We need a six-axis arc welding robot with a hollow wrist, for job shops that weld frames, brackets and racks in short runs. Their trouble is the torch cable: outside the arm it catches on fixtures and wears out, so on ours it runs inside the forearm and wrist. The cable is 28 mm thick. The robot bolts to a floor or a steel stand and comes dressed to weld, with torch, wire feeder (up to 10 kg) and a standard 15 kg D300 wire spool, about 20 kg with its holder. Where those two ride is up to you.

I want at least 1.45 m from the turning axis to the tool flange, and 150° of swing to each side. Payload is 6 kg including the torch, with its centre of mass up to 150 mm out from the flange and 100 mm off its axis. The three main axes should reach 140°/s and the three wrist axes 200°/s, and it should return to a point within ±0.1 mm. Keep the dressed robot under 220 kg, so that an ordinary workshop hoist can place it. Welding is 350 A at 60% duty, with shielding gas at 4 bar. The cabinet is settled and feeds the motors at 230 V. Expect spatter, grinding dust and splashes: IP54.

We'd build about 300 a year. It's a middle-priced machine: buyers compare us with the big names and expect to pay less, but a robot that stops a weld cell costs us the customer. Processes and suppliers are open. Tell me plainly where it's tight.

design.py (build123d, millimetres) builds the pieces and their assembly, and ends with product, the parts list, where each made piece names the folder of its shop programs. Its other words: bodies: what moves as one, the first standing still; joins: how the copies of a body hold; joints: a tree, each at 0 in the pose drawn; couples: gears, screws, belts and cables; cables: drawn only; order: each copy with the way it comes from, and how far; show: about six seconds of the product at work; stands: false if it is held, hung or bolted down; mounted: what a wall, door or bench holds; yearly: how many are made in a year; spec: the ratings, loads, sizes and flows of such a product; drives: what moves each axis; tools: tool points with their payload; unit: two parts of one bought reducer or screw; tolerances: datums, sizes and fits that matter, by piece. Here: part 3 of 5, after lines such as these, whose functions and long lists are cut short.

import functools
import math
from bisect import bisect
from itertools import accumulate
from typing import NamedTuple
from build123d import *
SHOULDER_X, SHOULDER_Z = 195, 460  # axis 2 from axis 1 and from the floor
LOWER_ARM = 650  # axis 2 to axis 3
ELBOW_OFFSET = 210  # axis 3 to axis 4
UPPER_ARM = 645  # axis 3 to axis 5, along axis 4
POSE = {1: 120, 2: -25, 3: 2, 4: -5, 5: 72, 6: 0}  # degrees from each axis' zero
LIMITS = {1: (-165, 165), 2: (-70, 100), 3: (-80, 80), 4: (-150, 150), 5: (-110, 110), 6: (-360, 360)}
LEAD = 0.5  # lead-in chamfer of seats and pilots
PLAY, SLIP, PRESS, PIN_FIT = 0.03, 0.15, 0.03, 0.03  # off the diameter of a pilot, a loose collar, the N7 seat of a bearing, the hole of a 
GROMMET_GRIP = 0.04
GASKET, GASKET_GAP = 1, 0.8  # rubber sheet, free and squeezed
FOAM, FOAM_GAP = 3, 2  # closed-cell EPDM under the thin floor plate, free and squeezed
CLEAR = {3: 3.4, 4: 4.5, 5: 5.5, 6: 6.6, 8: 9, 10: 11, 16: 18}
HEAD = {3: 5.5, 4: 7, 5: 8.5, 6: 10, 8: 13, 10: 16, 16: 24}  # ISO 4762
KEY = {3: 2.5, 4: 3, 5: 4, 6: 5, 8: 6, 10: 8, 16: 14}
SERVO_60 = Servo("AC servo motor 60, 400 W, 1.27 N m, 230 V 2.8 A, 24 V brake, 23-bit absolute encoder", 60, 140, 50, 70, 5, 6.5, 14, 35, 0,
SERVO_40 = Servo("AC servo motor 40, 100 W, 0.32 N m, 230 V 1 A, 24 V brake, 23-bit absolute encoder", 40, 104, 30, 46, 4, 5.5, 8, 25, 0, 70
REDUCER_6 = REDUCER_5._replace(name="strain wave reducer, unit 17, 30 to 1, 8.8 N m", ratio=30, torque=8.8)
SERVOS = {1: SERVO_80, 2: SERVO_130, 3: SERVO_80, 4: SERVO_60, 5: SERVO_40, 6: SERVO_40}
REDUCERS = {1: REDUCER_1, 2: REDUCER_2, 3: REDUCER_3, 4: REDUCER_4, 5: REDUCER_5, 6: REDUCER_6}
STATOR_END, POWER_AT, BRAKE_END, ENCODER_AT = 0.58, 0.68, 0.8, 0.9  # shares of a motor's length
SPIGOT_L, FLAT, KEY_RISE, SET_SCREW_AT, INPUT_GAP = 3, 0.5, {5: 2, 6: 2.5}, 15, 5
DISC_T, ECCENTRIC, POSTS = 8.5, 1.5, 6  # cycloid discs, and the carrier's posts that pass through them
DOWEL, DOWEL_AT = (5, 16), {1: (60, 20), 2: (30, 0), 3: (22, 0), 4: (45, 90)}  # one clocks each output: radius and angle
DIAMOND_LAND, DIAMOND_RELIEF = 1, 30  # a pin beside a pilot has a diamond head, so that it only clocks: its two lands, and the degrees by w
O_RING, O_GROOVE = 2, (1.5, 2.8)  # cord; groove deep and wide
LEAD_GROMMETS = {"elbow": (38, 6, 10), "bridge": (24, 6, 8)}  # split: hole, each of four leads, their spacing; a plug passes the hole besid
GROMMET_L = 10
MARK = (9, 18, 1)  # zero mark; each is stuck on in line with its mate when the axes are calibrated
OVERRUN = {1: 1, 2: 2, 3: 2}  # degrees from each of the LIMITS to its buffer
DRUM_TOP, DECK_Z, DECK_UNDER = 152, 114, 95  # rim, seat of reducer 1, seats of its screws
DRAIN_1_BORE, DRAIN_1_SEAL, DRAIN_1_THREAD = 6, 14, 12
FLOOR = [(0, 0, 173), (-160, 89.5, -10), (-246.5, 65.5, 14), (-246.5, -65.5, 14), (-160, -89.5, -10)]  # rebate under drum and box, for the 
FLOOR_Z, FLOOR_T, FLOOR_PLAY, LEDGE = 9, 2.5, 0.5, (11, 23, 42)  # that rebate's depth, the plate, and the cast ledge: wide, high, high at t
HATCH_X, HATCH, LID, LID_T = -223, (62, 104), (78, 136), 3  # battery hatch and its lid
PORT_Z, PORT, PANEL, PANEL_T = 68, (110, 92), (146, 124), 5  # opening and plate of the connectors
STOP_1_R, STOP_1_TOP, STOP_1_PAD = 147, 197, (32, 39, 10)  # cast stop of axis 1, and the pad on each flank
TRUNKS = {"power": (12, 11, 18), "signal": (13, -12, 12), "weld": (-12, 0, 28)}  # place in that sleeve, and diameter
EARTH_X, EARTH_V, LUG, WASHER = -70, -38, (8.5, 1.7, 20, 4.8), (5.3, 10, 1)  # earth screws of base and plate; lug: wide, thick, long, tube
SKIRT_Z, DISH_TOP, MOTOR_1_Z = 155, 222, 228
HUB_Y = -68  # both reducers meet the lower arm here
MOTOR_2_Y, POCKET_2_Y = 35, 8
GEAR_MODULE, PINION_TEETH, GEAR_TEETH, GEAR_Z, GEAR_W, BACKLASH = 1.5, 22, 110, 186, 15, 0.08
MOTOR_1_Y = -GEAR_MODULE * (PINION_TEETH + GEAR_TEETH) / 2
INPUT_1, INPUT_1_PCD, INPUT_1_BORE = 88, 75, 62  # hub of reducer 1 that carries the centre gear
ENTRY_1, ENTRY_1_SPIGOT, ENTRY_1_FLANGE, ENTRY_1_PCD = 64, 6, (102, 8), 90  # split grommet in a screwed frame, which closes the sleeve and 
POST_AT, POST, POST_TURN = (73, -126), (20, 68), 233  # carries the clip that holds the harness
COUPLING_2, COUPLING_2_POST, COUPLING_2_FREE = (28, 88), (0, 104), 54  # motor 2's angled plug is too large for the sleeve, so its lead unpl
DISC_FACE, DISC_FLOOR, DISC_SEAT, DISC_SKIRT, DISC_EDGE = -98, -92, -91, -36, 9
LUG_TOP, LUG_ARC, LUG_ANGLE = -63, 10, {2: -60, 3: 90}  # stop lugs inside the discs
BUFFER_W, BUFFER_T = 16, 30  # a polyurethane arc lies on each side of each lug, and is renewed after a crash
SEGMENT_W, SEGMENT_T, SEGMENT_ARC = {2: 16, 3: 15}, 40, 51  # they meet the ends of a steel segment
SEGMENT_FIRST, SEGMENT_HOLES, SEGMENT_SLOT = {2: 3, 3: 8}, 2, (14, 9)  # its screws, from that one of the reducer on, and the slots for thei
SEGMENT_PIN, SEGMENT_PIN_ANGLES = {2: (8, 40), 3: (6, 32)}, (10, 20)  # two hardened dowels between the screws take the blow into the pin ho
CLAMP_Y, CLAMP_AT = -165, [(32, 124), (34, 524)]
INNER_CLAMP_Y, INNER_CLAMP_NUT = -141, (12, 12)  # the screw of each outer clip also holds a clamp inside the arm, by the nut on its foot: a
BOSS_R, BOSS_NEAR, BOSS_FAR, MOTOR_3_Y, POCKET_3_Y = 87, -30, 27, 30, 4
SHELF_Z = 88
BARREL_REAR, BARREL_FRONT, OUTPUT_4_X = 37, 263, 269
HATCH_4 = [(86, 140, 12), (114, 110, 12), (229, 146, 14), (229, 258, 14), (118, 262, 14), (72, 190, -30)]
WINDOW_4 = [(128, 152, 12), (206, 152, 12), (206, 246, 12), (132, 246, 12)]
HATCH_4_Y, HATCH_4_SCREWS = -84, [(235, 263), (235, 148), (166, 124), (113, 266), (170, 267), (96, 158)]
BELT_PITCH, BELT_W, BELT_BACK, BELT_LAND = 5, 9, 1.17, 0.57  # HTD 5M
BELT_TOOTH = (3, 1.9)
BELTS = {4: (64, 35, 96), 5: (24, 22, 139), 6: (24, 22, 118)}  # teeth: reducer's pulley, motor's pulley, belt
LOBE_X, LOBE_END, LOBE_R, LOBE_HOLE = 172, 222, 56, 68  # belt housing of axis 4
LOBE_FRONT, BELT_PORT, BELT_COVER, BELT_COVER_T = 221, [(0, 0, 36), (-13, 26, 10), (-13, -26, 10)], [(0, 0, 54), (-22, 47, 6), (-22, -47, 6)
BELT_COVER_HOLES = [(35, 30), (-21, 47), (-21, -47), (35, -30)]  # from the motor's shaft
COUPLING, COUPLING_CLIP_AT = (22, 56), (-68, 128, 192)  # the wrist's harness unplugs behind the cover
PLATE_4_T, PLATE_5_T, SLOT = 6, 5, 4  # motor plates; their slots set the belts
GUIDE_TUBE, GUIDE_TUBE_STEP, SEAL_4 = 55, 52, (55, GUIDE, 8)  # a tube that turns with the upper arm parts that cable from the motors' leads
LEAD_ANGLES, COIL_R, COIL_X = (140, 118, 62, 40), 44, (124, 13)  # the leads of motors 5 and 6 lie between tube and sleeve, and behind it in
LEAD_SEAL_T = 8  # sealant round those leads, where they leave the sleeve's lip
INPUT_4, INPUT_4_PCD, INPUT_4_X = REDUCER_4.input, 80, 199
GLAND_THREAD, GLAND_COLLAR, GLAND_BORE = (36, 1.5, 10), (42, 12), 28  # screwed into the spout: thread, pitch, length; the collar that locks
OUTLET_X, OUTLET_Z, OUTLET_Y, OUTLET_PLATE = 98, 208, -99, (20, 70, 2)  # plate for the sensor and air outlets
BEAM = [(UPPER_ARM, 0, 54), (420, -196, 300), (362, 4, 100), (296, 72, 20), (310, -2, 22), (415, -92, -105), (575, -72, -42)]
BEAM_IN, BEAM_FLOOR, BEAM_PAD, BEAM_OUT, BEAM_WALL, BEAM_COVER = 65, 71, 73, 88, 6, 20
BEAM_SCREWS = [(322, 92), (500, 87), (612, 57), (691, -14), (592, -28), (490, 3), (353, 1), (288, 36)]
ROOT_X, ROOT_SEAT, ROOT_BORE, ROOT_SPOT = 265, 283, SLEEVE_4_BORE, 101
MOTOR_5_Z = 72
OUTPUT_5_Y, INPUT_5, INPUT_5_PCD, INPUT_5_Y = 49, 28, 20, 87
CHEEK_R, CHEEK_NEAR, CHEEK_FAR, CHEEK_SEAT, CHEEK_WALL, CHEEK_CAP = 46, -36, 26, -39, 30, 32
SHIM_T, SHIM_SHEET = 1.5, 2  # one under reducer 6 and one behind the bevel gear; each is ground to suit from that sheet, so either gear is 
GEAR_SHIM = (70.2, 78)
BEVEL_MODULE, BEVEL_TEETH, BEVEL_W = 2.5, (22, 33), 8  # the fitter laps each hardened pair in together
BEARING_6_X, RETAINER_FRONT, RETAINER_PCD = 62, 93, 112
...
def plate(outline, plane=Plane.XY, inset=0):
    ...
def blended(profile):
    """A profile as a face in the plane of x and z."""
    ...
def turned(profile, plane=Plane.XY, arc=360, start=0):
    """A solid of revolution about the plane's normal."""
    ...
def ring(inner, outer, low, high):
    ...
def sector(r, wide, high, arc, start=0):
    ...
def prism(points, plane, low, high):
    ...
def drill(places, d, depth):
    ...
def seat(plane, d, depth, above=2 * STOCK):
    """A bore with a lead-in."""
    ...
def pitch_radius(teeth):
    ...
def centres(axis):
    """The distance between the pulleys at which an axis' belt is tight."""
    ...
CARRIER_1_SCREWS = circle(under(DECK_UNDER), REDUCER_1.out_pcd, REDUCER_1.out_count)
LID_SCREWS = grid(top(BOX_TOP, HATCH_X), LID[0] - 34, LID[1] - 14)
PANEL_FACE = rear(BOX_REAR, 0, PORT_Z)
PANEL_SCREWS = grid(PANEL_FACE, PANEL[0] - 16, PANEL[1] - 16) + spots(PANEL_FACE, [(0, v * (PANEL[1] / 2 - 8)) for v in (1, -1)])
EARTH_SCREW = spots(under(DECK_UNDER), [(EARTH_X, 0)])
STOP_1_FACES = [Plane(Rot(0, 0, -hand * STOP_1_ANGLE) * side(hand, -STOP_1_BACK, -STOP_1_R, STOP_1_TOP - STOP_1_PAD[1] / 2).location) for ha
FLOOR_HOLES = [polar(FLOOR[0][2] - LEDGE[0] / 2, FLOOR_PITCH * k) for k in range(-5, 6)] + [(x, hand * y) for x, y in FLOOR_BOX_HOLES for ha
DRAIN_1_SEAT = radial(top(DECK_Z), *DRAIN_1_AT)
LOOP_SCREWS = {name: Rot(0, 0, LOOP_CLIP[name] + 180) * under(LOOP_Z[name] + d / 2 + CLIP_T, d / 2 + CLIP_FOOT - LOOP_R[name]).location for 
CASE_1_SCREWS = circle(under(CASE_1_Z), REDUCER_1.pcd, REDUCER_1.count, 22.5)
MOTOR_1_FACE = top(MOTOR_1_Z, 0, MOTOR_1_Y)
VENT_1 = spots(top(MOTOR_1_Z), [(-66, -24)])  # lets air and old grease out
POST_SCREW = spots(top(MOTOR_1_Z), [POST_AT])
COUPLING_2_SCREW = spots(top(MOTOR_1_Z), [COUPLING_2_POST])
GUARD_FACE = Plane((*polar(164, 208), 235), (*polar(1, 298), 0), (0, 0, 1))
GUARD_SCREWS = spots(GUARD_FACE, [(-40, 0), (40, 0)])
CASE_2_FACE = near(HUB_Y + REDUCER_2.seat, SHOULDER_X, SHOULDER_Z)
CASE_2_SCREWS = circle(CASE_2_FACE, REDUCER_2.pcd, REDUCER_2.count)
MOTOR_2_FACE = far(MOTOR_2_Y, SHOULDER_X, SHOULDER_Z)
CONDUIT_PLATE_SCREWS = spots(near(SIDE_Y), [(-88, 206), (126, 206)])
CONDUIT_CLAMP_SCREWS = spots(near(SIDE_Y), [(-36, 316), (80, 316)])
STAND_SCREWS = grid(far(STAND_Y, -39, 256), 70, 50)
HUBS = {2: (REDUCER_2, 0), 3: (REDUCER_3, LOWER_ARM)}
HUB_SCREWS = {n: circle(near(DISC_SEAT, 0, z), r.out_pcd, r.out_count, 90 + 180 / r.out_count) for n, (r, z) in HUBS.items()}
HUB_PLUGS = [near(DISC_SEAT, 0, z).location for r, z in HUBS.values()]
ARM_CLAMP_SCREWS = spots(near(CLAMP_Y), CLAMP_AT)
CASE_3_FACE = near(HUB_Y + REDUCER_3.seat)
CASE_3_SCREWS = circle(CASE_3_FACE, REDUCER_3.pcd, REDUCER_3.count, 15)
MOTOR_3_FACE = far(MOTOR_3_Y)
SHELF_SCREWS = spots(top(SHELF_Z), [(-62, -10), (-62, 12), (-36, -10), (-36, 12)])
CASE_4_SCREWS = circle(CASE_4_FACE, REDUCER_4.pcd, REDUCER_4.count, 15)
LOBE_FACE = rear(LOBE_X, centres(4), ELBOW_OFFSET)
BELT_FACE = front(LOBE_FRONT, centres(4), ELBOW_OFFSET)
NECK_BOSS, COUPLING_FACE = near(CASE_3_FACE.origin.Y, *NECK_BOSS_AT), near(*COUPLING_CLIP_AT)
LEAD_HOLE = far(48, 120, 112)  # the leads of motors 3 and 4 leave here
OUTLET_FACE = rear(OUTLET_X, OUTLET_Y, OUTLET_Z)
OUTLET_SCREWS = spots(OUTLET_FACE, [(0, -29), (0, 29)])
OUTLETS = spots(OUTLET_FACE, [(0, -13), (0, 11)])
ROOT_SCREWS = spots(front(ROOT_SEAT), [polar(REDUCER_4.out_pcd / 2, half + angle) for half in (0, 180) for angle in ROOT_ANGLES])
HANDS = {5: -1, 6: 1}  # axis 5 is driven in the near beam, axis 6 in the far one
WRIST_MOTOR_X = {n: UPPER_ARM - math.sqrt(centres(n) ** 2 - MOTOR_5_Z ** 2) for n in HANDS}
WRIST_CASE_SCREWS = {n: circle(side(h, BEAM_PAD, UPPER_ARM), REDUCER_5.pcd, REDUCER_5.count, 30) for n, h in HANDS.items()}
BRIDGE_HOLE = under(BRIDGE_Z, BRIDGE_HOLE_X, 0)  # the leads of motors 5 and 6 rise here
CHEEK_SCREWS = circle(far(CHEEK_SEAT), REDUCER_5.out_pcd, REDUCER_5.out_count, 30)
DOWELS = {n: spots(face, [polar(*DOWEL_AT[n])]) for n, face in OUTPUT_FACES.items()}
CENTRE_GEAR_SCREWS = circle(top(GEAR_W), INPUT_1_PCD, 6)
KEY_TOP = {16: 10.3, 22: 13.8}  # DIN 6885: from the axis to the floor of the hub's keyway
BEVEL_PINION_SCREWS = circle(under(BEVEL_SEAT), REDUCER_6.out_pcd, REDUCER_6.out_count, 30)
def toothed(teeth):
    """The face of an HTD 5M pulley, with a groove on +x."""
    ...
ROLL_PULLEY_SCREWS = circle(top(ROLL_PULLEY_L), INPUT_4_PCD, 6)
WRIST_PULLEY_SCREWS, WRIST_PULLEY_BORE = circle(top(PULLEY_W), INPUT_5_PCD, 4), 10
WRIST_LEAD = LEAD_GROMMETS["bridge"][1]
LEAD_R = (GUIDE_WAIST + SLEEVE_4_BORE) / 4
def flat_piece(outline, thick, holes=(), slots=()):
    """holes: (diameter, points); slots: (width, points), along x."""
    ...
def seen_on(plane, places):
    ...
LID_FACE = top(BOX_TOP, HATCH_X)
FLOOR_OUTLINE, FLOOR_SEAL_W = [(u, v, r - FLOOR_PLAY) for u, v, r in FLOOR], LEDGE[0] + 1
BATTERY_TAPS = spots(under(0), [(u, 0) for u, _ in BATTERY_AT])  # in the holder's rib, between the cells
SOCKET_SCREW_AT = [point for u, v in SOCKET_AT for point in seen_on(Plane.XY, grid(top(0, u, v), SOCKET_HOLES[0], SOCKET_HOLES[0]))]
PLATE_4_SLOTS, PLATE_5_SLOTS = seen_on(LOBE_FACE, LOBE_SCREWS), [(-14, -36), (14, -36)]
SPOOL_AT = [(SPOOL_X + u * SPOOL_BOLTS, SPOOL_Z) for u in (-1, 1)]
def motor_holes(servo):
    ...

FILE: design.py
def make_connector_plate():
    holes = [(CLEAR[5], seen_on(PANEL_FACE, PANEL_SCREWS)), (SOCKET_D + 0.7, SOCKET_AT), (3, SOCKET_SCREW_AT), *((m, [(u, v)]) for u, v, m in INLETS.values()),
             (WELD_THREAD + 0.5, [WELD_AT]), (WELD_KEY, [(WELD_AT[0] + WELD_THREAD / 2, WELD_AT[1])]), (5, [(0, EARTH_V)])]
    return flat_piece(oblong(*PANEL, 6), PANEL_T, holes)


def make_belt_cover():
    return flat_piece(BELT_COVER, BELT_COVER_T, [(CLEAR[4], BELT_COVER_HOLES)])


def make_base_floor():
    return flat_piece(FLOOR_OUTLINE, FLOOR_T, [(CLEAR[4], FLOOR_HOLES)])


def make_battery_board():
    return flat_piece(oblong(*BOARD, BOARD_CORNER), BOARD_T, [(3.2, seen_on(Plane.XY, grid(Plane.XY, *BOARD_HOLES)))])


def make_conduit_plate():
    return flat_piece(CONDUIT_PLATE, CONDUIT_PLATE_T, [(CLEAR[6], seen_on(near(0), CONDUIT_PLATE_SCREWS + CONDUIT_CLAMP_SCREWS))])


def make_spool_stand():
    return flat_piece(STAND, STAND_T, [(CLEAR[10], seen_on(near(0), STAND_SCREWS)), (8, SPOOL_ARM_BOLTS)])


def make_spool_arm():
    return flat_piece(SPOOL_ARM, SPOOL_ARM_T, [(CLEAR[8], SPOOL_ARM_BOLTS + SPOOL_AT), (CLEAR[10], [(SPOOL_X, SPOOL_Z)]), (6, [HOSE_CLIP_AT])])


def make_roll_motor_plate():
    return flat_piece(oblong(*PLATE_4[:2], 6), PLATE_4_T, [(SERVO_60.spigot, [(0, 0)]), (SERVO_60.screw, motor_holes(SERVO_60))], [(CLEAR[5], PLATE_4_SLOTS)])


def make_wrist_motor_plate():
    return flat_piece(oblong(*PLATE_5[:2], 3, 0, PLATE_5[2]), PLATE_5_T, [(SERVO_40.spigot, [(0, 0)]), (SERVO_40.screw, motor_holes(SERVO_40))], [(CLEAR[4], PLATE_5_SLOTS)])


def make_bevel_shim():
    with BuildPart() as shim:
        with BuildSketch():
            Circle(REDUCER_6.flange / 2)
            Circle(REDUCER_6.pilot / 2 + 0.3, mode=CUT)
            with PolarLocations(REDUCER_6.pcd / 2, REDUCER_6.count):
                Circle(CLEAR[REDUCER_6.screw] / 2, mode=CUT)
        extrude(amount=SHIM_T)
    return shim.part


def make_gear_shim():
    return make_tube(*GEAR_SHIM, SHIM_T)


def segment_pins(n):
    return spots(top(SEGMENT_T), [polar(REDUCERS[n].pcd / 2, angle) for angle in SEGMENT_PIN_ANGLES])


def segment_holes(n):
    r = REDUCERS[n]
    return [radial(top(SEGMENT_T - SEGMENT_SLOT[1]), r.pcd / 2, 360 * k / r.count) for k in range(SEGMENT_HOLES)]


def segment_size(n):
    """Radius, width, height, arc and start."""
    r = REDUCERS[n]
    return (r.pilot + SEGMENT_W[n] + 1) / 2, SEGMENT_W[n], SEGMENT_T, SEGMENT_ARC, (360 * (SEGMENT_HOLES - 1) / r.count - SEGMENT_ARC) / 2


def buffer_size(n):
    """Two of them fill what the LIMITS with their overrun, the lug and the segment leave of the circle."""
    low, high = LIMITS[n]
    return REDUCERS[n].pcd / 2 - 1, BUFFER_W, BUFFER_T, (360 - (high - low) - 2 * OVERRUN[n] - SEGMENT_ARC - LUG_ARC) / 2, 0


def stop_segment(n):
    with BuildPart() as segment:
        add(sector(*segment_size(n)))
        with Locations(*segment_holes(n)):
            Box(2 * SEGMENT_W[n], *SEGMENT_SLOT, align=UP, mode=CUT)
        drill(segment_holes(n), CLEAR[REDUCERS[n].screw], SEGMENT_T)
        drill(segment_pins(n), SEGMENT_PIN[n][0] - PIN_FIT, SEGMENT_T)
    return segment.part


def stop_buffer(n):
    with BuildPart() as buffer:
        add(sector(*buffer_size(n)))
    return buffer.part


def make_shoulder_buffer():
    return stop_buffer(2)


def make_elbow_buffer():
    return stop_buffer(3)


def make_base_buffer():
    with BuildPart() as pad:
        Box(*STOP_1_PAD, align=UP)
    return pad.part


def make_shoulder_stop():
    return stop_segment(2)


def make_elbow_stop():
    return stop_segment(3)


def make_outlet_plate():
    return flat_piece(oblong(*OUTLET_PLATE[:2], 3), OUTLET_PLATE[2], [(CLEAR[4], seen_on(OUTLET_FACE, OUTLET_SCREWS)), (CLEAR[10], seen_on(OUTLET_FACE, OUTLETS))])


def make_zero_mark():
    with BuildPart() as mark:
        extrude(plate(oblong(*MARK[:2], 1)), MARK[2], dir=(0, 0, 1))
        with Locations((0, 0, MARK[2])):
            Box(MARK[0] - 2, 0.15, 0.3, align=DOWN, mode=CUT)  # the engraved tick
    return mark.part


def gasket(outline, window, screws, m=4, thick=GASKET):
    with BuildPart() as seal:
        with BuildSketch():
            add(plate(outline))
            add(window, mode=CUT)
            with Locations(*screws):
                Circle(5.5)
                Circle(CLEAR[m] / 2, mode=CUT)
            add(Face(rim(outline)), mode=Mode.INTERSECT)
        extrude(amount=thick)
    return seal.part


def make_beam_gasket():
    return gasket(BEAM, plate(BEAM, inset=BEAM_WALL), BEAM_SCREWS)


def make_elbow_gasket():
    return gasket(HATCH_4, plate(WINDOW_4), HATCH_4_SCREWS)


def make_belt_gasket():
    return gasket(BELT_COVER, plate(BELT_PORT), BELT_COVER_HOLES)


def make_lid_gasket():
    return gasket(oblong(*LID, 6), plate(oblong(*HATCH, 10)), seen_on(LID_FACE, LID_SCREWS), 5)


def make_floor_gasket():
    return gasket(FLOOR, plate(FLOOR, inset=FLOOR_SEAL_W), FLOOR_HOLES, thick=FOAM)


def make_panel_gasket():
    return gasket(oblong(*PANEL, 6), plate(oblong(*PORT, 2)), seen_on(PANEL_FACE, PANEL_SCREWS), 5)


GUARD_BACK = 14  # from the screws to the upright


def make_cable_guard():
    t, r, toe = GUARD_T, GUARD_BEND, GUARD_BACK - GUARD_FOOT
    with BuildPart() as guard:
        angle = blended([(toe, 0), (GUARD_BACK + t, 0, r + t), (GUARD_BACK + t, GUARD[3][1]), (GUARD_BACK, GUARD[3][1]), (GUARD_BACK, t, r), (toe, t)])
        extrude(angle.rotate(Axis.Z, 90), GUARD[1][0], both=True)
        add(prism(GUARD, near(0), -50, 50), mode=Mode.INTERSECT)
        drill(spots(top(t), seen_on(GUARD_FACE, GUARD_SCREWS)), CLEAR[6], t)
    return guard.part


SHELF_LOW = SHELF_Z - SHELF_DROP
SHELF_RUN = SHELF_DROP / math.tan(math.radians(SHELF_CRANK))
SHELF_PLAN = [(SHELF_X[0], SHELF_NECK / 2), (SHELF_SHOULDER + 10, SHELF_NECK / 2), (SHELF_SHOULDER - 10, SHELF_W / 2), (SHELF_X[2], SHELF_W / 2)]


def make_feeder_shelf():
    t, r, (ahead, bend, behind) = SHELF_T, SHELF_BEND, SHELF_X
    shift = t * math.tan(math.radians(SHELF_CRANK / 2))
    with BuildPart() as shelf:
        crank = [(ahead, SHELF_Z), (bend, SHELF_Z, r), (bend - SHELF_RUN, SHELF_LOW, r + t), (behind, SHELF_LOW), (behind, SHELF_LOW + t),
                 (bend - SHELF_RUN - shift, SHELF_LOW + t, r), (bend - shift, SHELF_Z + t, r + t), (ahead, SHELF_Z + t)]
        extrude(blended(crank), SHELF_W / 2, both=True)
        add(prism(SHELF_PLAN + [(x, -y) for x, y in SHELF_PLAN[::-1]], top(0), 0, 200), mode=Mode.INTERSECT)
        drill(raised(SHELF_SCREWS, t), CLEAR[6], t)
        drill(spots(top(SHELF_LOW + t), RAIL_BOLTS), 6, t)
    return shelf.part


FEEDER_PLACE = Pos(FEEDER_AT[0], 0, FEEDER_AT[1]) * Rot(0, FEEDER_TILT, 0)
RAIL_Z = SHELF_LOW + SHELF_T
RAIL_SIDE_HOLES = [tuple((FEEDER_PLACE * Pos(FEEDER_FEET[0] - RAIL_PITCH * k, 0, -FEEDER_FOOT)).position)[::2] for k in range(RAIL_HOLES)]
RAIL_SIDE = [(RAIL_X[0], RAIL_Z), (RAIL_X[0], RAIL_Z + RAIL_HIGH[0]), (RAIL_X[1], RAIL_Z + RAIL_HIGH[1]), (RAIL_X[1], RAIL_Z)]


def make_feeder_rail():
    t, r, w, high = RAIL_T, RAIL_BEND, SHELF_W / 2, RAIL_Z + RAIL_HIGH[1]
    with BuildPart() as rail:
        channel = blended([(-w, high), (-w, RAIL_Z, r + t), (w, RAIL_Z, r + t), (w, high), (w - t, high), (w - t, RAIL_Z + t, r), (t - w, RAIL_Z + t, r), (t - w, high)])
        extrude(channel.rotate(Axis.Z, 90), -RAIL_X[1], dir=(-1, 0, 0))
        add(prism(RAIL_SIDE, near(0), -SHELF_W, SHELF_W), mode=Mode.INTERSECT)
        drill(spots(top(RAIL_Z + t), RAIL_BOLTS), CLEAR[6], t)
        drill(spots(near(-w), RAIL_SIDE_HOLES), CLEAR[6], SHELF_W)
    return rail.part


# ---- where the links and their drives stand
AT_BASE = Rot(0, 0, -POSE[1])
AT_TURRET = Location()
AT_ARM = Pos(SHOULDER_X, 0, SHOULDER_Z) * Rot(0, POSE[2], 0)
AT_ELBOW = AT_ARM * Pos(0, 0, LOWER_ARM) * Rot(0, POSE[3], 0)
AT_UPPER = AT_ELBOW * Pos(0, 0, ELBOW_OFFSET) * Rot(POSE[4], 0, 0)
AT_WRIST = AT_UPPER * Pos(UPPER_ARM, 0, 0) * Rot(0, POSE[5], 0)
AT_FLANGE = AT_WRIST * Rot(POSE[6], 0, 0)
AT_FEEDER = AT_ELBOW * FEEDER_PLACE
FLIP = Rot(180, 0, 0)


def on(frame, face, turn=0):
    return frame * face.location * Rot(0, 0, turn)


def within(frame, places, height=0):
    return [frame * place for place in raised(places, height)]


def socket_faces(servo):
    """Where a motor's power and encoder sockets stand."""
    if servo is SERVO_40:
        return [under(-servo.length, 0, hand * END_SOCKETS / 2) for hand in (-1, 1)]
    return [Plane((servo.frame / 2, 0, -share * servo.length), (0, 0, 1), (1, 0, 0)) for share in (POWER_AT, ENCODER_AT)]


AT_GEAR = on(AT_TURRET, top(GEAR_Z), -90)
AT_PINION = on(AT_TURRET, top(GEAR_Z - 1, 0, MOTOR_1_Y), 90 + 180 / PINION_TEETH)
AT_BEVEL = on(AT_WRIST, far(0), 180 / BEVEL_TEETH[0])
AT_BELT = {4: on(AT_ELBOW, rear(INPUT_4_X + 2, 0, ELBOW_OFFSET)),  # x toward the motor, z = 0 under the reducer's pulley
           **{n: on(AT_UPPER, Plane((UPPER_ARM, h * INPUT_5_Y, 0), (WRIST_MOTOR_X[n] - UPPER_ARM, 0, MOTOR_5_Z), (0, h, 0))) for n, h in HANDS.items()}}
AT_PULLEY = {n: place * Rot(0, 0, 180) for n, place in AT_BELT.items()}
AT_PLATE = {4: on(AT_ELBOW, LOBE_FACE), **{n: on(AT_UPPER, side(h, BEAM_PAD, WRIST_MOTOR_X[n], MOTOR_5_Z), 90 + 90 * h) for n, h in HANDS.items()}}
AT_MOTOR = {1: on(AT_TURRET, MOTOR_1_FACE, 180) * FLIP, 2: on(AT_TURRET, MOTOR_2_FACE, 180) * FLIP, 3: on(AT_ELBOW, MOTOR_3_FACE, -90) * FLIP,
            4: AT_PLATE[4] * Pos(0, 0, PLATE_4_T) * Rot(0, 0, 90) * FLIP, 5: AT_PLATE[5] * Rot(0, 0, 180), 6: AT_PLATE[6]}
BELT_PHASE = {n: Rot(0, 0, 180 / small * (belt % 2)) for n, (big, small, belt) in BELTS.items()}
AT_ROTOR = {1: on(AT_PINION, under(MOTOR_1_Z - GEAR_Z + 1)), 2: AT_MOTOR[2], 3: AT_MOTOR[3],
            4: on(AT_BELT[4], under(INPUT_4_X + 2 - LOBE_X + PLATE_4_T, centres(4))) * BELT_PHASE[4],
            **{n: on(AT_BELT[n], top(BEAM_PAD - INPUT_5_Y, centres(n))) * BELT_PHASE[n] for n in HANDS}}
AT_CASE = {1: on(AT_TURRET, under(DECK_Z)), 2: on(AT_TURRET, near(HUB_Y, SHOULDER_X, SHOULDER_Z)), 3: on(AT_ELBOW, near(HUB_Y)),
           4: on(AT_ELBOW, front(OUTPUT_4_X, 0, ELBOW_OFFSET)), **{n: on(AT_UPPER, side(-h, -OUTPUT_5_Y, UPPER_ARM)) for n, h in HANDS.items()}}
AT_OUTPUT = {1: on(AT_BASE, under(DECK_Z)), 2: on(AT_ARM, near(HUB_Y)), 3: on(AT_ARM, near(HUB_Y, 0, LOWER_ARM)), 4: on(AT_UPPER, front(OUTPUT_4_X)),
             5: on(AT_WRIST, far(-OUTPUT_5_Y)), 6: on(AT_BEVEL, under(OUTPUT_5_Y))}
AT_INPUT = {1: on(AT_GEAR, under(DECK_Z - GEAR_Z)), **{n: AT_ROTOR[n] * Pos(0, 0, y - HUB_Y) for n, y in ((2, MOTOR_2_Y), (3, MOTOR_3_Y))},
            4: on(AT_PULLEY[4], under(INPUT_4_X + 2 - OUTPUT_4_X)), **{n: on(AT_PULLEY[n], under(OUTPUT_5_Y - INPUT_5_Y)) for n in HANDS}}
AT_DOWEL = {n: link * DOWELS[n][0] for n, link in ((1, AT_BASE), (2, AT_ARM), (3, AT_ARM), (4, AT_UPPER))}
AT_LID, AT_PANEL = on(AT_BASE, LID_FACE.offset(GASKET_GAP)), on(AT_BASE, PANEL_FACE.offset(GASKET_GAP))
AT_FLOOR = on(AT_BASE, under(FLOOR_Z))
AT_EARTHS = [AT_BASE * EARTH_SCREW[0] * Rot(0, 0, 180), on(AT_PANEL, under(0, 0, EARTH_V), -90)]
AT_WELD = AT_PANEL * Pos(*WELD_AT, PANEL_T)
AT_BOARD = on(AT_LID, under(LID_T - STANDOFF[1], 0, BOARD_Y))
AT_BATTERY = on(AT_LID, under(0, 0, BATTERY_Y))
AT_SPOOL = on(AT_TURRET, far(BRACKET_Y + SPOOL_FOOT, SPOOL_X, SPOOL_Z))
AT_TOOL_FLANGE, AT_ADAPTER = on(AT_FLANGE, rear(FLANGE_X)), on(AT_FLANGE, rear(FLANGE_X + ADAPTER_T))
AT_RETAINER = on(AT_WRIST, rear(RETAINER_FRONT))
AT_PLATE_CLIPS = [place * Rot(0, 0, 90) for place in raised(CONDUIT_CLAMP_SCREWS, CONDUIT_PLATE_T)]
AT_ARM_CLIPS = within(AT_ARM, ARM_CLAMP_SCREWS)
AT_POST_CLIP = POST_SCREW[0] * Pos(0, 0, POST[1]) * Rot(0, 0, POST_TURN)
AT_COUPLING_2_CLIP = COUPLING_2_SCREW[0] * Pos(0, 0, POST[1]) * Rot(0, 0, 180)
AT_COUPLING_2 = on(AT_COUPLING_2_CLIP, near(COUPLING_2_FREE, -COUPLING_2[0] / 2 - CLIP_FOOT, COUPLING_2[0] / 2 + CLIP_T))

AT_INNER_CLAMPS = [on(AT_ARM, far(INNER_CLAMP_Y, x, z)) for x, z in CLAMP_AT]
AT_HOSE_POST = on(AT_TURRET, far(BRACKET_Y, *HOSE_CLIP_AT), 90 - HOSE_ANGLE)
AT_HOSE_CLIP = AT_HOSE_POST * Pos(0, 0, POST[1])
AT_LOOP_CLIPS = {name: AT_BASE * place for name, place in LOOP_SCREWS.items()}
AT_COUPLING_CLIP = on(AT_ELBOW, COUPLING_FACE, 180)
AT_COUPLING = on(AT_COUPLING_CLIP, near(COUPLING[1] / 2, -COUPLING[0] / 2 - CLIP_FOOT, COUPLING[0] / 2 + CLIP_T))
AT_SOCKETS = {n: [on(AT_MOTOR[n], face) for face in socket_faces(servo)] for n, servo in SERVOS.items()}
AT_PLUG = {(n, k): AT_SOCKETS[n][k] * Rot(0, 0, turn) for n, turns in {1: (0, 0), 2: (-90, 0), 3: (0, 0), 4: (-90, -90), 5: (0, 0), 6: (0, 0)}.items() for k, turn in enumerate(turns)}
PLUGS = {"Straight plug": [(1, 0), (3, 0)], "Angled plug": [(2, 0)], "Small plug": [(n, 0) for n in (4, 5, 6)],  # each one's axis, and 0 for power or 1 for the encoder
         "Encoder plug": [(n, 1) for n in (1, 2, 3)], "Small encoder plug": [(n, 1) for n in (4, 5, 6)]}
AT_INLET = {name: AT_PANEL * Pos(u, v, PANEL_T) for name, (u, v, m) in INLETS.items()}
AT_OUTLETS = within(AT_ELBOW, OUTLETS, OUTLET_PLATE[2])

CASE_HOLES = {1: CASE_1_SCREWS, 2: CASE_2_SCREWS, 3: within(AT_ELBOW, CASE_3_SCREWS), 4: within(AT_ELBOW, CASE_4_SCREWS), **{n: within(AT_UPPER, WRIST_CASE_SCREWS[n]) for n in HANDS}}
OUTPUT_HOLES = {1: within(AT_BASE, CARRIER_1_SCREWS), 2: within(AT_ARM, HUB_SCREWS[2]), 3: within(AT_ARM, HUB_SCREWS[3]), 4: within(AT_UPPER, ROOT_SCREWS),
                5: within(AT_WRIST, CHEEK_SCREWS), 6: within(AT_BEVEL, BEVEL_PINION_SCREWS)}
INPUT_HOLES = {1: within(AT_GEAR, CENTRE_GEAR_SCREWS), 4: within(AT_PULLEY[4], ROLL_PULLEY_SCREWS), **{n: within(AT_PULLEY[n], WRIST_PULLEY_SCREWS) for n in HANDS}}
SEGMENT_SPAN = {n: range(first, first + SEGMENT_HOLES) for n, first in SEGMENT_FIRST.items()}
SEGMENT_SCREWS = {n: raised([CASE_HOLES[n][k] for k in span], REDUCERS[n].thick + SEGMENT_T - SEGMENT_SLOT[1]) for n, span in SEGMENT_SPAN.items()}
AT_SEGMENT = {n: on(link, face.offset(REDUCERS[n].thick), start + 360 * SEGMENT_FIRST[n] / REDUCERS[n].count) for n, link, face, start in ((2, AT_TURRET, CASE_2_FACE, 0), (3, AT_ELBOW, CASE_3_FACE, 15))}
AT_SEGMENT_PINS = {n: within(place, segment_pins(n), 2 - SEGMENT_T - REDUCERS[n].thick) for n, place in AT_SEGMENT.items()}  # their ends in the flange
AT_BUFFERS = {n: [on(AT_ARM, far(DISC_FLOOR, 0, z), turn - LUG_ANGLE[n]) for turn in (LUG_ARC / 2, -LUG_ARC / 2 - buffer_size(n)[3])] for n, (_, z) in HUBS.items()}
AT_PADS = [on(AT_BASE, flank) for flank in STOP_1_FACES]
AT_BELT_COVER = on(AT_ELBOW, BELT_FACE.offset(GASKET_GAP))
AT_GREASE_PLUGS = VENT_1 + within(AT_ARM, HUB_PLUGS)
AT_GROMMETS = [on(AT_ELBOW, LEAD_HOLE), on(AT_UPPER, BRIDGE_HOLE)]


# ---- bought pieces, modelled simply
def hexagon(across, low, high):
    return prism([polar(across / math.sqrt(3), 60 * k) for k in range(6)], Plane.XY, low, high)


@functools.cache
def make_cap_screw(m, length):
    """ISO 4762."""
    with BuildPart() as screw:
        add(turned([(0, -length), (m / 2 - 0.4, -length), (m / 2, 0.4 - length), (m / 2, 0), (HEAD[m] / 2, 0), (HEAD[m] / 2, 0.9 * m), (HEAD[m] / 2 - 0.1 * m, m), (0, m)]))
        add(hexagon(KEY[m], 0.45 * m, m), mode=CUT)
    return screw.part


def make_set_screw(m, length):
    """ISO 4026."""
    with BuildPart() as screw:
        add(turned([(0, -length), (m / 2 - 0.5, -length), (m / 2, 0.5 - length), (m / 2, 0), (0, 0)]))
        add(hexagon(m / 2, -m / 2, 0), mode=CUT)
    return screw.part


def round_piece(profile):
    with BuildPart() as piece:
        add(turned(profile))
    return piece.part


def make_tube(inner, outer, length):
    """A plain ring: a main bearing, spacer, washer or standoff."""
    return round_piece([(inner / 2, 0), (outer / 2, 0), (outer / 2, length), (inner / 2, length)])


def make_dowel(d, length):
    """ISO 2338."""
    return round_piece([(0, 0), (d / 2 - LEAD, 0), (d / 2, LEAD), (d / 2, length - LEAD), (d / 2 - LEAD, length), (0, length)])


def make_diamond_pin(d, length):
    """Its round half is pressed in. The head bears along y alone, and leaves play along x, where the pilot lies."""
    r, half = (d - PLAY) / 2, DIAMOND_LAND / 2
    land, slope = math.sqrt(r * r - half * half), 1 / math.tan(math.radians(DIAMOND_RELIEF))
    with BuildPart() as pin:
        add(turned([(0, 0), (d / 2 - LEAD, 0), (d / 2, LEAD), (d / 2, length / 2), (r, length / 2), (r, length - LEAD), (r - LEAD, length), (0, length)]))
        with BuildSketch(top(length / 2)) as relief:
            Polygon((half, land), (half + land / slope, 0), (half, -land), (d, -land), (d, land), align=None)
            mirror(about=Plane.YZ)
        extrude(relief.sketch, length / 2, mode=CUT)
    return pin.part


def make_o_ring(bore):
    with BuildPart() as seal:
        Torus((bore + O_RING) / 2, O_RING / 2)
    return seal.part


def make_lip_seal(shaft, outer, wide):
    """DIN 3760 A; its back lies on z = 0."""
    lip, r, t = shaft / 2 - 0.3, outer / 2, min(1, (outer - shaft) / 20)
    return round_piece([(lip + 2 * t, 0), (r, 0), (r, wide), (r - 2 * t, wide), (r - 2 * t, 2 * t), (lip + 4 * t, 2 * t), (lip + 3 * t, wide - t), (lip + t, wide - t), (lip, wide - 2.5 * t), (lip + 2 * t, 3 * t)])


def make_inner_ring(bearing):
    inner, outer, wide = bearing
    r = (inner + outer) / 4
    return round_piece([(inner / 2, 0), (r - 1, 0), (r - 1, wide / 4), (r + 1.5, wide / 2), (r - 1, 0.75 * wide), (r - 1, wide), (inner / 2, wide)])


def make_outer_ring(bearing):
    inner, outer, wide = bearing
    r = (inner + outer) / 4
    return round_piece([(outer / 2, 0), (outer / 2, wide), (r + 1, wide), (r + 1, 0.8 * wide), (r - 0.95, 0.75 * wide), (r + 1.55, wide / 2), (r - 0.95, wide / 4), (r + 1, 0.2 * wide), (r + 1, 0)])


def make_end_cap():
    r, wide = CHEEK_CAP / 2, CHEEK_WALL - CHEEK_FAR
    return round_piece([(0, 0), (r, 0), (r, wide), (r - 1.5, wide), (r - 1.5, 1.5), (0, 1.5)])


def make_grease_nipple():
    """DIN 71412 A, M6."""
    with BuildPart() as nipple:
        add(turned([(0, -5.5), (3, -5.5), (3, 3), (2.2, 4.5), (2.2, 6), (3.25, 7.5), (3.25, 8.5), (2, 10.5), (0, 10.5)]))
        add(hexagon(7, 0, 3))
    return nipple.part


def make_screw_plug():
    """DIN 908, M10 x 1."""
    with BuildPart() as plug:
        add(turned([(0, -8), (5, -8), (5, 0), (7, 0), (7, 3), (0, 3)]))
        add(hexagon(5, -2, 3), mode=CUT)
    return plug.part


def make_spout_grommet():
    """A split conduit gland, with two flats for a spanner; the conduit ends in its collar."""
    (thread, _, length), (collar, high), b = GLAND_THREAD, GLAND_COLLAR, GLAND_BORE / 2
    with BuildPart() as gland:
        add(turned([(b, -length), (thread / 2 - LEAD, -length), (thread / 2, LEAD - length), (thread / 2, 0), (collar / 2, 0), (collar / 2, high, 1.5),
                    (HARNESS_CONDUIT / 2, high), (HARNESS_CONDUIT / 2, 0), (b, 0)]))
        with Locations(*[(hand * collar / 2, 0, 2) for hand in (-1, 1)]):
            Box(2, collar, high, align=UP, mode=CUT)
    return gland.part


def make_lead_grommet(name):
    hole, lead, spacing = LEAD_GROMMETS[name]
    r = hole / 2 + GROMMET_GRIP
    with BuildPart() as grommet:
        add(turned([(0, -GROMMET_L), (r - LEAD, -GROMMET_L), (r, 1 - GROMMET_L), (r, 0), (r + 4, 0), (r + 4, 3, 2), (0, 3)]))
        drill(grid(top(3), spacing, spacing), lead, GROMMET_L + 3)
    return grommet.part


def make_lead_seal():
    """Sealant, gunned in between the guide tube and the root's bore; it closes the elbow round the wrist's leads."""
    with BuildPart() as seal:
        add(ring(GUIDE_TUBE_STEP, ROOT_BORE, 0, LEAD_SEAL_T))
        drill(spots(top(LEAD_SEAL_T), [polar(LEAD_R, angle) for angle in LEAD_ANGLES]), WRIST_LEAD, LEAD_SEAL_T)
    return seal.part


def make_coupling(d, length):
    """Plug and socket, mated; a clip grips it."""
    r = d / 2
    return round_piece([(0, 0), (r - 3, 0), (r, 8), (r, length - 8), (r - 3, length), (0, length)])


def make_entry_grommet():
    """Two halves that close on the trunks; it seals on its flange."""
    r, (flange, thick) = (ENTRY_1 - 2 * SLIP) / 2, ENTRY_1_FLANGE
    with BuildPart() as grommet:
        add(turned([(0, -ENTRY_1_SPIGOT), (r - LEAD, -ENTRY_1_SPIGOT), (r, 1 - ENTRY_1_SPIGOT), (r, 0), (flange / 2, 0), (flange / 2, thick, 1), (0, thick)]))
        drill(circle(top(thick), ENTRY_1_PCD, 4, 45), CLEAR[5], thick)
        for x, y, d in TRUNKS.values():
            drill([top(thick, x, y)], d, thick + ENTRY_1_SPIGOT)
    return grommet.part


def make_earth_lug():
    """Its wire leaves along +x."""
    wide, thick, long, tube = LUG
    end = long - wide / 2
    with BuildPart() as lug:
        Cylinder(wide / 2, thick, align=UP)
        Box(wide / 2, wide, thick, align=(Align.MIN, Align.CENTER, Align.MIN))
        add(Solid.make_loft([rim(oblong(wide, thick, 0.3), front(wide / 2, 0, thick / 2)), rim(oblong(tube, tube, 2.2), front(end - 7, 0, tube / 2))], ruled=True))
        add(turned([(0, -7), (tube / 2, -7), (tube / 2, 0), (1.55, 0), (1.55, -6), (0, -6)], front(end, 0, tube / 2)))
        drill([top(thick)], WASHER[0], thick)
    return lug.part


def make_clip(d, grip=0):
    """Its screw is at the origin, and the bundle runs along y; its lining closes by grip on the diameter."""
    with BuildPart() as clip:
        with BuildSketch(Plane.XZ):
            with Locations((-d / 2 - CLIP_FOOT, d / 2 + CLIP_T)):
                Circle(d / 2 + CLIP_T)
                Circle((d - grip) / 2, mode=CUT)
            with Locations((-d / 2 - CLIP_FOOT, 0)):
                Rectangle(d / 2 + CLIP_FOOT, CLIP_T - 0.1, align=Align.MIN)
        extrude(amount=CLIP_W / 2, both=True)
        add(prism([(0, -CLIP_W / 2), (0, CLIP_W / 2), (-CLIP_FOOT, CLIP_W / 2), (-CLIP_FOOT, -CLIP_W / 2)], Plane.XY, 0, CLIP_T))
        Cylinder(CLIP_W / 2, CLIP_T, align=UP)
        drill([top(CLIP_T)], CLEAR[6], CLIP_T)
    return clip.part


def make_inner_clamp():
    """A hinged band with a nut on its foot; its ribs lock in the conduit's corrugations. The conduit runs along y, beside the screw and in the middle of the arm."""
    across, long = INNER_CLAMP_NUT
    with BuildPart() as clamp:
        add(make_clip(HARNESS_CONDUIT))
        Cylinder(across / 2, long, align=UP)
        drill([under(0)], 6, long - 1)
    return clamp.part


def make_socket(turn=0):
    """MIL-DTL-5015 box receptacle, shell 28, with its key and 37 pins; the insert is turned from the key."""
    with BuildPart() as socket:
        extrude(plate(oblong(SOCKET_FLANGE, SOCKET_FLANGE, 4)), 3, dir=(0, 0, 1))
        shell = SOCKET_THREAD / 2
        add(turned([(0, -14), (SOCKET_D / 2, -14), (SOCKET_D / 2, 1), (shell, 1), (shell, 21), (shell - 4, 21), (shell - 4, 7), (0, 7)]))
        with Locations((0, shell - 4, 7)):
            Box(3, 3, 14, align=UP)
        with Locations(*[place for k in range(4) for place in circle(top(7), 9 * k, max(6 * k, 1), turn)]):
            Cylinder(0.8, 9, align=UP)
        drill(grid(top(3), SOCKET_HOLES[0], SOCKET_HOLES[0]), SOCKET_HOLES[1], 3)
    return socket.part


def make_bulkhead(m):
    """A socket or coupling on a fine thread of that size."""
    with BuildPart() as fitting:
        add(turned([(m / 4, -10), (m / 2, -10), (m / 2, 14), (m / 2 + 1.5, 15), (m / 2 + 1.5, 24), (m / 2, 26), (m / 4, 26)]))
        add(hexagon(m + 4, 0, 5) - ring(0, m / 2, 0, 5))
    return fitting.part


def make_welding_socket():
    """An insulating body round the contact, for plugs of 13; a key keeps it from turning in the plate."""
    (head, high), r = WELD_HEAD, WELD_THREAD / 2
    with BuildPart() as socket:
        add(turned([(0, -WELD_TAIL), (r, -WELD_TAIL), (r, 0), (head / 2, 0), (head / 2, 5), (r + 2, high, 2), (6.5, high), (6.5, -6), (0, -6)]))
        with Locations((r, 0, 0)):
            Cylinder(WELD_KEY / 2 - 0.3, PANEL_T - 1, align=DOWN)
    return socket.part


def make_welding_nut():
    with BuildPart() as nut:
        add(hexagon(WELD_NUT[0], 0, WELD_NUT[1]))
        drill([top(WELD_NUT[1])], WELD_THREAD, WELD_NUT[1])
    return nut.part


def make_battery():
    with BuildPart() as pack:
        extrude(plate(oblong(*BATTERY[:2], 4)), BATTERY[2], dir=(0, 0, 1))
        drill(BATTERY_TAPS, 3, 5)
    return pack.part


# A motor's face lies on z = 0, its shaft points to +z and its sockets or their plugs to +x.
def socket_of(servo, k):
    """Thread and length of its power socket (0) or its encoder's (1)."""
    return (LARGE_SOCKET, ENCODER_SOCKET)[k] if servo.key else SMALL_SOCKET


def waist(servo):
    """Half the width across a motor's cut corners, which clear the screws."""
    return (servo.pcd - HEAD[servo.screw]) / 2 - 0.8


def motor_body(servo, start, end):
    with BuildSketch(top(-start)) as outline:
        Rectangle(servo.frame, servo.frame)
        Rectangle(2 * waist(servo), 2 * waist(servo), rotation=45, mode=Mode.INTERSECT)
        Circle(servo.shaft / 2 + 0.05, mode=CUT)
    return extrude(outline.sketch, start - end, mode=Mode.PRIVATE)


def borne(servo, part):
    """Face, thread and length of the sockets that a motor's brake or encoder carries."""
    sockets = [(face, *socket_of(servo, k)) for k, face in enumerate(socket_faces(servo))]
    first = 0 if servo is SERVO_40 else 1
    return sockets[first:] if part == "encoder" else sockets[:first]


def motor_socket(servo, face, d, length):
    return turned([(0, -servo.frame / 8), (d / 2 + 1.5, -servo.frame / 8), (d / 2 + 1.5, 0), (d / 2, 0), (d / 2, length), (0, length)], face)


def make_stator(servo):
    with BuildPart() as stator:
        extrude(plate(oblong(servo.frame, servo.frame, servo.screw - 1)), servo.flange, dir=(0, 0, -1))
        add(motor_body(servo, servo.flange, STATOR_END * servo.length))
        add(turned([(0, 0), ((servo.spigot - PLAY) / 2, 0), ((servo.spigot - PLAY) / 2, SPIGOT_L - LEAD), (servo.spigot / 2 - LEAD, SPIGOT_L), (0, SPIGOT_L)]))
        drill([top(SPIGOT_L)], servo.shaft + 0.1, servo.length)
        drill([top(-servo.flange - 2)], servo.frame / 2, STATOR_END * servo.length - servo.flange - 2)
        drill(spots(Plane.XY, motor_holes(servo)), CLEAR[servo.screw], servo.flange)
        if servo.key:
            middle = servo.spigot + 2 * O_RING
            add(ring(middle - O_GROOVE[1], middle + O_GROOVE[1], -O_GROOVE[0], 0), mode=CUT)
    return stator.part


def make_rotor(servo):
    r, core, low, high = servo.shaft / 2, servo.frame / 4 - 0.5, 0.1 - STATOR_END * servo.length, -servo.flange - 2.1
    tail = -(BRAKE_END + 0.06) * servo.length
    with BuildPart() as rotor:
        add(turned([(0, tail), (r, tail), (r, low), (core, low), (core, high), (r, high), (r, servo.reach - LEAD), (r - LEAD, servo.reach), (0, servo.reach)]))
        with Locations((0, 0, 2 * SPIGOT_L)):
            if servo.key:  # DIN 6885
                Box(r + KEY_RISE[servo.key], servo.key, servo.reach - 3 * SPIGOT_L, align=(Align.MIN, Align.CENTER, Align.MIN))
            else:
                add(prism([(r - FLAT, -r), (r, -r), (r, r), (r - FLAT, r)], Plane.XY, 0, servo.reach), mode=CUT)
    return rotor.part


def make_brake(servo):
    with BuildPart() as brake:
        add(motor_body(servo, STATOR_END * servo.length, BRAKE_END * servo.length))
        for socket in borne(servo, "brake"):
            add(motor_socket(servo, *socket))
    return brake.part


def make_encoder(servo):
    r, start, hole = waist(servo) - 0.5, -BRAKE_END * servo.length, servo.shaft / 2 + 1
    with BuildPart() as encoder:
        add(turned([(0, -servo.length), (r, -servo.length, servo.frame / 16), (r, start), (hole, start), (hole, start - 0.08 * servo.length), (0, start - 0.08 * servo.length)]))
        for socket in borne(servo, "encoder"):
            add(motor_socket(servo, *socket))
    return encoder.part


def make_straight_plug(plug, socket):
    (d, length), (pin, deep) = plug, socket
    return round_piece([(pin / 2, 4), (d / 2, 4), (d / 2, 20), (d / 2 - 2, 21), (d / 2 - 2, 38), (d / 2 - 1, 39), (d / 2 - 1, 46), (7, length), (0, length), (0, deep), (pin / 2, deep)])


def angled(plug, socket, start):
    """A plug whose leg points to +x."""
    (d, corner, leg), (pin, deep) = plug, socket
    with BuildPart() as body:
        add(turned([(pin / 2, start), (d / 2 + 1, start), (d / 2 + 1, deep), (d / 2, deep + 0.5), (d / 2, corner + d / 2, d / 3), (0, corner + d / 2), (0, deep), (pin / 2, deep)]))
        add(turned([(0, 0), (0.4 * d, 0), (0.4 * d, 0.8 * leg), (0.3 * d, leg), (0, leg)], front(0, 0, corner)))
        drill([under(0)], pin, deep)
    return body.part


def make_angled_plug():
    return angled(ANGLED_PLUG, LARGE_SOCKET, 4)


def make_small_plug():
    return angled(SMALL_PLUG, SMALL_SOCKET, 1)


# A reducer's output face lies on z = 0 and looks to +z; axes 1 to 3 are cycloidal, 4 to 6 strain wave.
CYCLOIDAL = (1, 2, 3)
INPUT_ENDS = {1: (GEAR_Z + 2 - DECK_Z, INPUT_1, 5), 4: (OUTPUT_4_X - INPUT_4_X, INPUT_4, 4), 5: (INPUT_5_Y - OUTPUT_5_Y, INPUT_5, 3)}  # how far back, across, screws


def race(r):
    """The main bearing's bore, outside and width."""
    outer = r.pilot - r.race - 2
    return outer - 2 * r.race, outer, r.front - r.nose - 1


def behind(r):
    """Where a cycloidal reducer's rear plate and second bearing begin."""
    return r.front + 2 * DISC_T + 3


def local(frame, places, z=0, flip=False):
    """The same places on a face of the piece that stands at frame."""
    return [Pos(*tuple((frame.inverse() * place).position)[:2], z) * (FLIP if flip else Location()) for place in places]


def output_taps(n):
    return local(AT_OUTPUT[n], OUTPUT_HOLES[n]), REDUCERS[n].out_screw, 2 * REDUCERS[n].out_screw + 2


def input_taps(n):
    end, _, m = INPUT_ENDS[n]
    return local(AT_INPUT[n], INPUT_HOLES[n], -end, True), m, 2 * m + 2


def input_screw(n):
    """The set screw of an input gear, over the motor's key."""
    return [front(REDUCERS[n].input / 2, 0, SET_SCREW_AT + HUB_Y - (MOTOR_2_Y if n == 2 else MOTOR_3_Y)).location]


def make_reducer_case(n):
    r = REDUCERS[n]
    pilot, bore, groove = (r.pilot - PLAY) / 2, race(r)[1] / 2, -r.seat - 7
    outside = [(bore, -r.nose), (pilot - LEAD, -r.nose), (pilot, -r.nose - LEAD), (pilot, r.thick - r.seat), (r.flange / 2, r.thick - r.seat), (r.flange / 2, -r.seat), (pilot, -r.seat),
               (pilot, LEAD - r.length), (pilot - LEAD, -r.length)]
    if n in CYCLOIDAL:  # the ring of pins lies between the bearings
        inside = [(bore, -r.length), (bore, -behind(r)), (bore - 3, -behind(r)), (bore - 3, -r.front), (bore, -r.front)]
    else:  # the circular spline lies behind the bearing
        spline = race(r)[0] / 2 + 0.3
        inside = [(r.input / 2 + 0.05, -r.length), (r.input / 2 + 0.05, 4 - r.length), (spline, 4 - r.length), (spline, -r.front - 4), (bore, -r.front)]
    with BuildPart() as case:
        add(turned(outside + inside))
        drill(local(AT_CASE[n], CASE_HOLES[n], r.thick - r.seat), CLEAR[r.screw], r.thick)
        if n in SEGMENT_PIN:  # its pin holes, a slip fit for the dowels that are pressed into the stop
            drill(local(AT_CASE[n], AT_SEGMENT_PINS[n], r.thick - r.seat), SEGMENT_PIN[n][0] + PIN_FIT, r.thick)
        if n < 5:
            add(ring(r.pilot - 2 * O_GROOVE[0], r.pilot, groove - O_GROOVE[1] / 2, groove + O_GROOVE[1] / 2), mode=CUT)
    return case.part


def posts(r):
    """The circle and the diameter of the carrier's posts."""
    return (race(r)[0] + r.input) / 2, (race(r)[0] - r.input) / 4


def make_reducer_output(n):
    r = REDUCERS[n]
    face, core = (r.output - PLAY) / 2, race(r)[0] / 2 - 0.05
    with BuildPart() as output:
        add(turned([(r.bore / 2, 0), (face - LEAD, 0), (face, -LEAD), (face, LEAD - r.nose), (core, LEAD - r.nose), (core, -r.front), (r.bore / 2, -r.front)]))
        if n in CYCLOIDAL:
            with Locations(*circle(top(-r.front), posts(r)[0], POSTS)):
                Cylinder(posts(r)[1] / 2, behind(r) - r.front, align=DOWN)
            add(ring(r.input + 0.1, 2 * core, -behind(r) - race(r)[2], -behind(r)))
            if n == 1:
                drill([under(-r.front)], r.input + 8.1, 5)
                drill(local(AT_OUTPUT[n], [on(AT_BASE, DRAIN_1_SEAT)]), DRAIN_1_BORE, r.front)
        else:  # the flexspline's cup
            add(ring(2 * core - 2, 2 * core, 5 - r.length, -r.front))
        places, m, depth = output_taps(n)
        drill(places, m, depth)
        if n in DOWELS:
            drill(local(AT_OUTPUT[n], [AT_DOWEL[n]]), DOWEL[0], DOWEL[1] / 2 + 1)
    return output.part


def make_main_bearing(n):
    return make_tube(*race(REDUCERS[n]))


def make_cycloid_disc(n):
    r = REDUCERS[n]
    with BuildPart() as wheel:
        with Locations((ECCENTRIC, 0)):
            Cylinder(race(r)[1] / 2 - 3.2 - ECCENTRIC, DISC_T, align=DOWN)
        drill([Plane.XY], r.input + 0.2, DISC_T)
        drill(spots(top(0, ECCENTRIC), [polar(posts(r)[0] / 2, 360 * k / POSTS) for k in range(POSTS)]), posts(r)[1] + 2 * ECCENTRIC + 0.1, DISC_T)
    return wheel.part


def make_reducer_input(n):
    r, servo = REDUCERS[n], SERVOS[n]
    with BuildPart() as shaft:
        if n in (2, 3):  # the input gear, keyed on the motor's shaft
            end = (MOTOR_2_Y if n == 2 else MOTOR_3_Y) - HUB_Y - INPUT_GAP
            add(turned([(0, -r.front - 1), (r.input / 2 - LEAD, -r.front - 1), (r.input / 2, -r.front - 1 - LEAD), (r.input / 2, -end), (0, -end)]))
            seat(under(-end), servo.shaft, servo.reach - INPUT_GAP + 1, LEAD)
            with Locations((0, 0, -end)):
                Box(KEY_TOP[servo.shaft], servo.key, servo.reach - INPUT_GAP, align=(Align.MIN, Align.CENTER, Align.MIN), mode=CUT)
            drill(input_screw(n), 4, (r.input - servo.shaft) / 2)
        else:
            end, hub, _ = INPUT_ENDS[n]
            add(ring(r.bore, r.input, -end, -r.front - 0.5))
            if n == 1:
                add([ring(r.bore, hub - PLAY, -end, -behind(r) - race(r)[2] - 0.1), ring(r.bore, r.input + 8, -r.front - 0.9, 4.9 - r.front)])
            else:  # the wave generator
                add(ring(r.bore, race(r)[0] - 2.3, 4.1 - r.length, 4 - 0.8 * r.length))
            if n == 5:
                add(ring(0, WRIST_PULLEY_BORE - PLAY, -end - 3, -end))
            places, m, depth = input_taps(n)
            drill(places, m, depth)
    return shaft.part


def pulley_screw(n):
    return [front(SERVOS[n].shaft / 2 + 6, 0, PULLEY_HUB / 2).location]


def make_motor_pulley(n):
    teeth, shaft, low = BELTS[n][1], SERVOS[n].shaft, PULLEY_HUB + PULLEY_FLANGE
    with BuildPart() as pulley:
        Cylinder(shaft / 2 + 6, low, align=UP)
        extrude(top(low) * toothed(teeth), PULLEY_W, dir=(0, 0, 1))
        with Locations((0, 0, PULLEY_HUB), (0, 0, low + PULLEY_W)):
            Cylinder(round(pitch_radius(teeth) + 1.5), PULLEY_FLANGE, align=UP)
        drill([under(0)], shaft, 2 * low + PULLEY_W)
        drill(pulley_screw(n), 4, 7)
    return pulley.part


def make_belt(n):
    """Round the reducer's pulley at the origin and the motor's on +x, with a tooth on -x."""
    big, small, span = pitch_radius(BELTS[n][0]), pitch_radius(BELTS[n][1]), centres(n)
    lean = math.asin((big - small) / span)
    wrap, run, half = big * (math.pi / 2 + lean), span * math.cos(lean), BELTS[n][2] * BELT_PITCH / 2

    def point(s, inward):
        hand, s = (1, s) if s <= half else (-1, 2 * half - s)
        if s < wrap + run:
            turn, along = math.pi - min(s, wrap) / big, max(s - wrap, 0)
            x, y = (big - inward) * math.cos(turn) + along * math.cos(lean), (big - inward) * math.sin(turn) - along * math.sin(lean)
        else:
            turn = (half - s) / small
            x, y = span + (small - inward) * math.cos(turn), (small - inward) * math.sin(turn)
        return x, hand * y

    edges, wide, land = [], BELT_TOOTH[0] / 2, BELT_LAND - 0.04
    for k in range(BELTS[n][2]):
        s = k * BELT_PITCH
        edges += [Edge.make_three_point_arc(point(s - wide, land), point(s, BELT_LAND + BELT_TOOTH[1]), point(s + wide, land)), Edge.make_line(point(s + wide, land), point(s + BELT_PITCH - wide, land))]
    with BuildPart() as belt:
        extrude(Face(rim([(0, 0, big + BELT_BACK), (span, 0, small + BELT_BACK)]), [Wire(edges)]), BELT_W / 2, both=True)
    return belt.part


# The feeder's front lies on x = 0 and its floor on z = 0.
FEEDER_LATCH = oblong(48, FEEDER[1] - 16, 4, -28)

FEEDER_TAPS = {hand: [side(hand, SHELF_W / 2 - RAIL_T, x, -FEEDER_FOOT).location for x in FEEDER_FEET] for hand in (-1, 1)}


def make_feeder():
    length, wide, high = FEEDER
    with BuildPart() as feeder:
        with Locations((0, 0, 6)):
            Box(length, wide, high - 6, align=(Align.MAX, Align.CENTER, Align.MIN))
        fillet(feeder.edges().filter_by(Axis.X), 6)
        for hand in (-1, 1):
            long, tall, out = LOUVRE
            hood = [(hand * wide / 2, tall / 2), (hand * (wide / 2 + out), -tall / 2), (hand * wide / 2, -tall / 2)]
            add([prism(hood, front(x, 0, z), -long / 2, long / 2) for x, z in LOUVRES])
            extrude(plate(oblong(length - 40, 48, 3), side(hand, wide / 2, -length / 2, 40)), 1, dir=(0, -hand, 0), mode=CUT)  # sunk panel
        add(turned([(2, 0), (10, 0), (10, 12), (8, 12), (8, 26), (2, 26)], rear(-length, 0, FEEDER_OUTLET)))  # wire inlet
        drill([front(0, *FEEDER_KNOB[:2])], FEEDER_KNOB[2] - 8, 10)
        drill([front(0, 0, FEEDER_OUTLET)], FEEDER_CONNECTOR[0], 10)
        extrude(plate(FEEDER_LATCH, top(high)), 3, dir=(0, 0, -1), mode=CUT)
    return feeder.part


def make_feeder_frame():
    """The insulating floor with its two feet."""
    with BuildPart() as frame:
        with Locations((-4, 0, 0)):
            Box(FEEDER[0] - 8, FEEDER[1] - 14, 6, align=(Align.MAX, Align.CENTER, Align.MIN))
        with Locations(*[(x, 0, 0) for x in FEEDER_FEET]):
            Box(26, SHELF_W - 2 * RAIL_T, FEEDER_FOOT + 10, align=DOWN)
        drill(FEEDER_TAPS[-1] + FEEDER_TAPS[1], 6, 16)
    return frame.part


def make_feeder_latch():
    with BuildPart() as latch:
        extrude(plate(FEEDER_LATCH, top(FEEDER[2] - 3)), 8, dir=(0, 0, 1))
    return latch.part


def make_feeder_knob():
    r = FEEDER_KNOB[2] / 2
    return round_piece([(0, -10), (r - 4, -10), (r - 4, 8), (r, 8), (r, 26, 3), (0, 26)])


def make_feeder_connector():
    r, length = FEEDER_CONNECTOR[0] / 2, FEEDER_CONNECTOR[1]
    return round_piece([(0, -10), (r, -10), (r, 0), (r + 8, 0), (r + 8, 6), (r, 8), (r, length, 2), (TORCH_CABLE / 2 + 0.5, length), (TORCH_CABLE / 2 + 0.5, length - 10), (0, length - 10)])


# The spool's holder has the back of its cover on z = 0.
SPOOL_TAPS = {8: spots(under(-SPOOL_FOOT), [(-SPOOL_BOLTS, 0), (SPOOL_BOLTS, 0)]), 10: spots(under(-SPOOL_FOOT), [(0, 0)])}
SPINDLE_END, SPOOL_NUT, DRUM_Z = SPOOL_GAP + SPOOL_W + 0.5, 16, SPOOL_GAP - SPOOL_DRUM[2]
FUNNEL = Plane((*polar(SPOOL_COVER / 2 - 1, -FUNNEL_ANGLE), POST[1] + CLIP_T + WIRE_HOSE / 2 - SPOOL_FOOT), (0, 0, 1), (*polar(1, -HOSE_ANGLE), 0))


def make_spool_hub():
    r, tip = SPOOL_SPINDLE / 2, SPOOL_COVER_W + SPOOL_NUT
    with BuildPart() as hub:
        add(turned([(0, -SPOOL_FOOT), (SPOOL_BOLTS + 10, -SPOOL_FOOT), (SPOOL_BOLTS + 10, DRUM_Z), (r, DRUM_Z), (r, SPINDLE_END - 1), (r - 1, SPINDLE_END),
                    (SPOOL_THREAD / 2, SPINDLE_END), (SPOOL_THREAD / 2, tip), (0, tip)]))
        for m, places in SPOOL_TAPS.items():
            drill(places, m, 2.5 * m)
    return hub.part
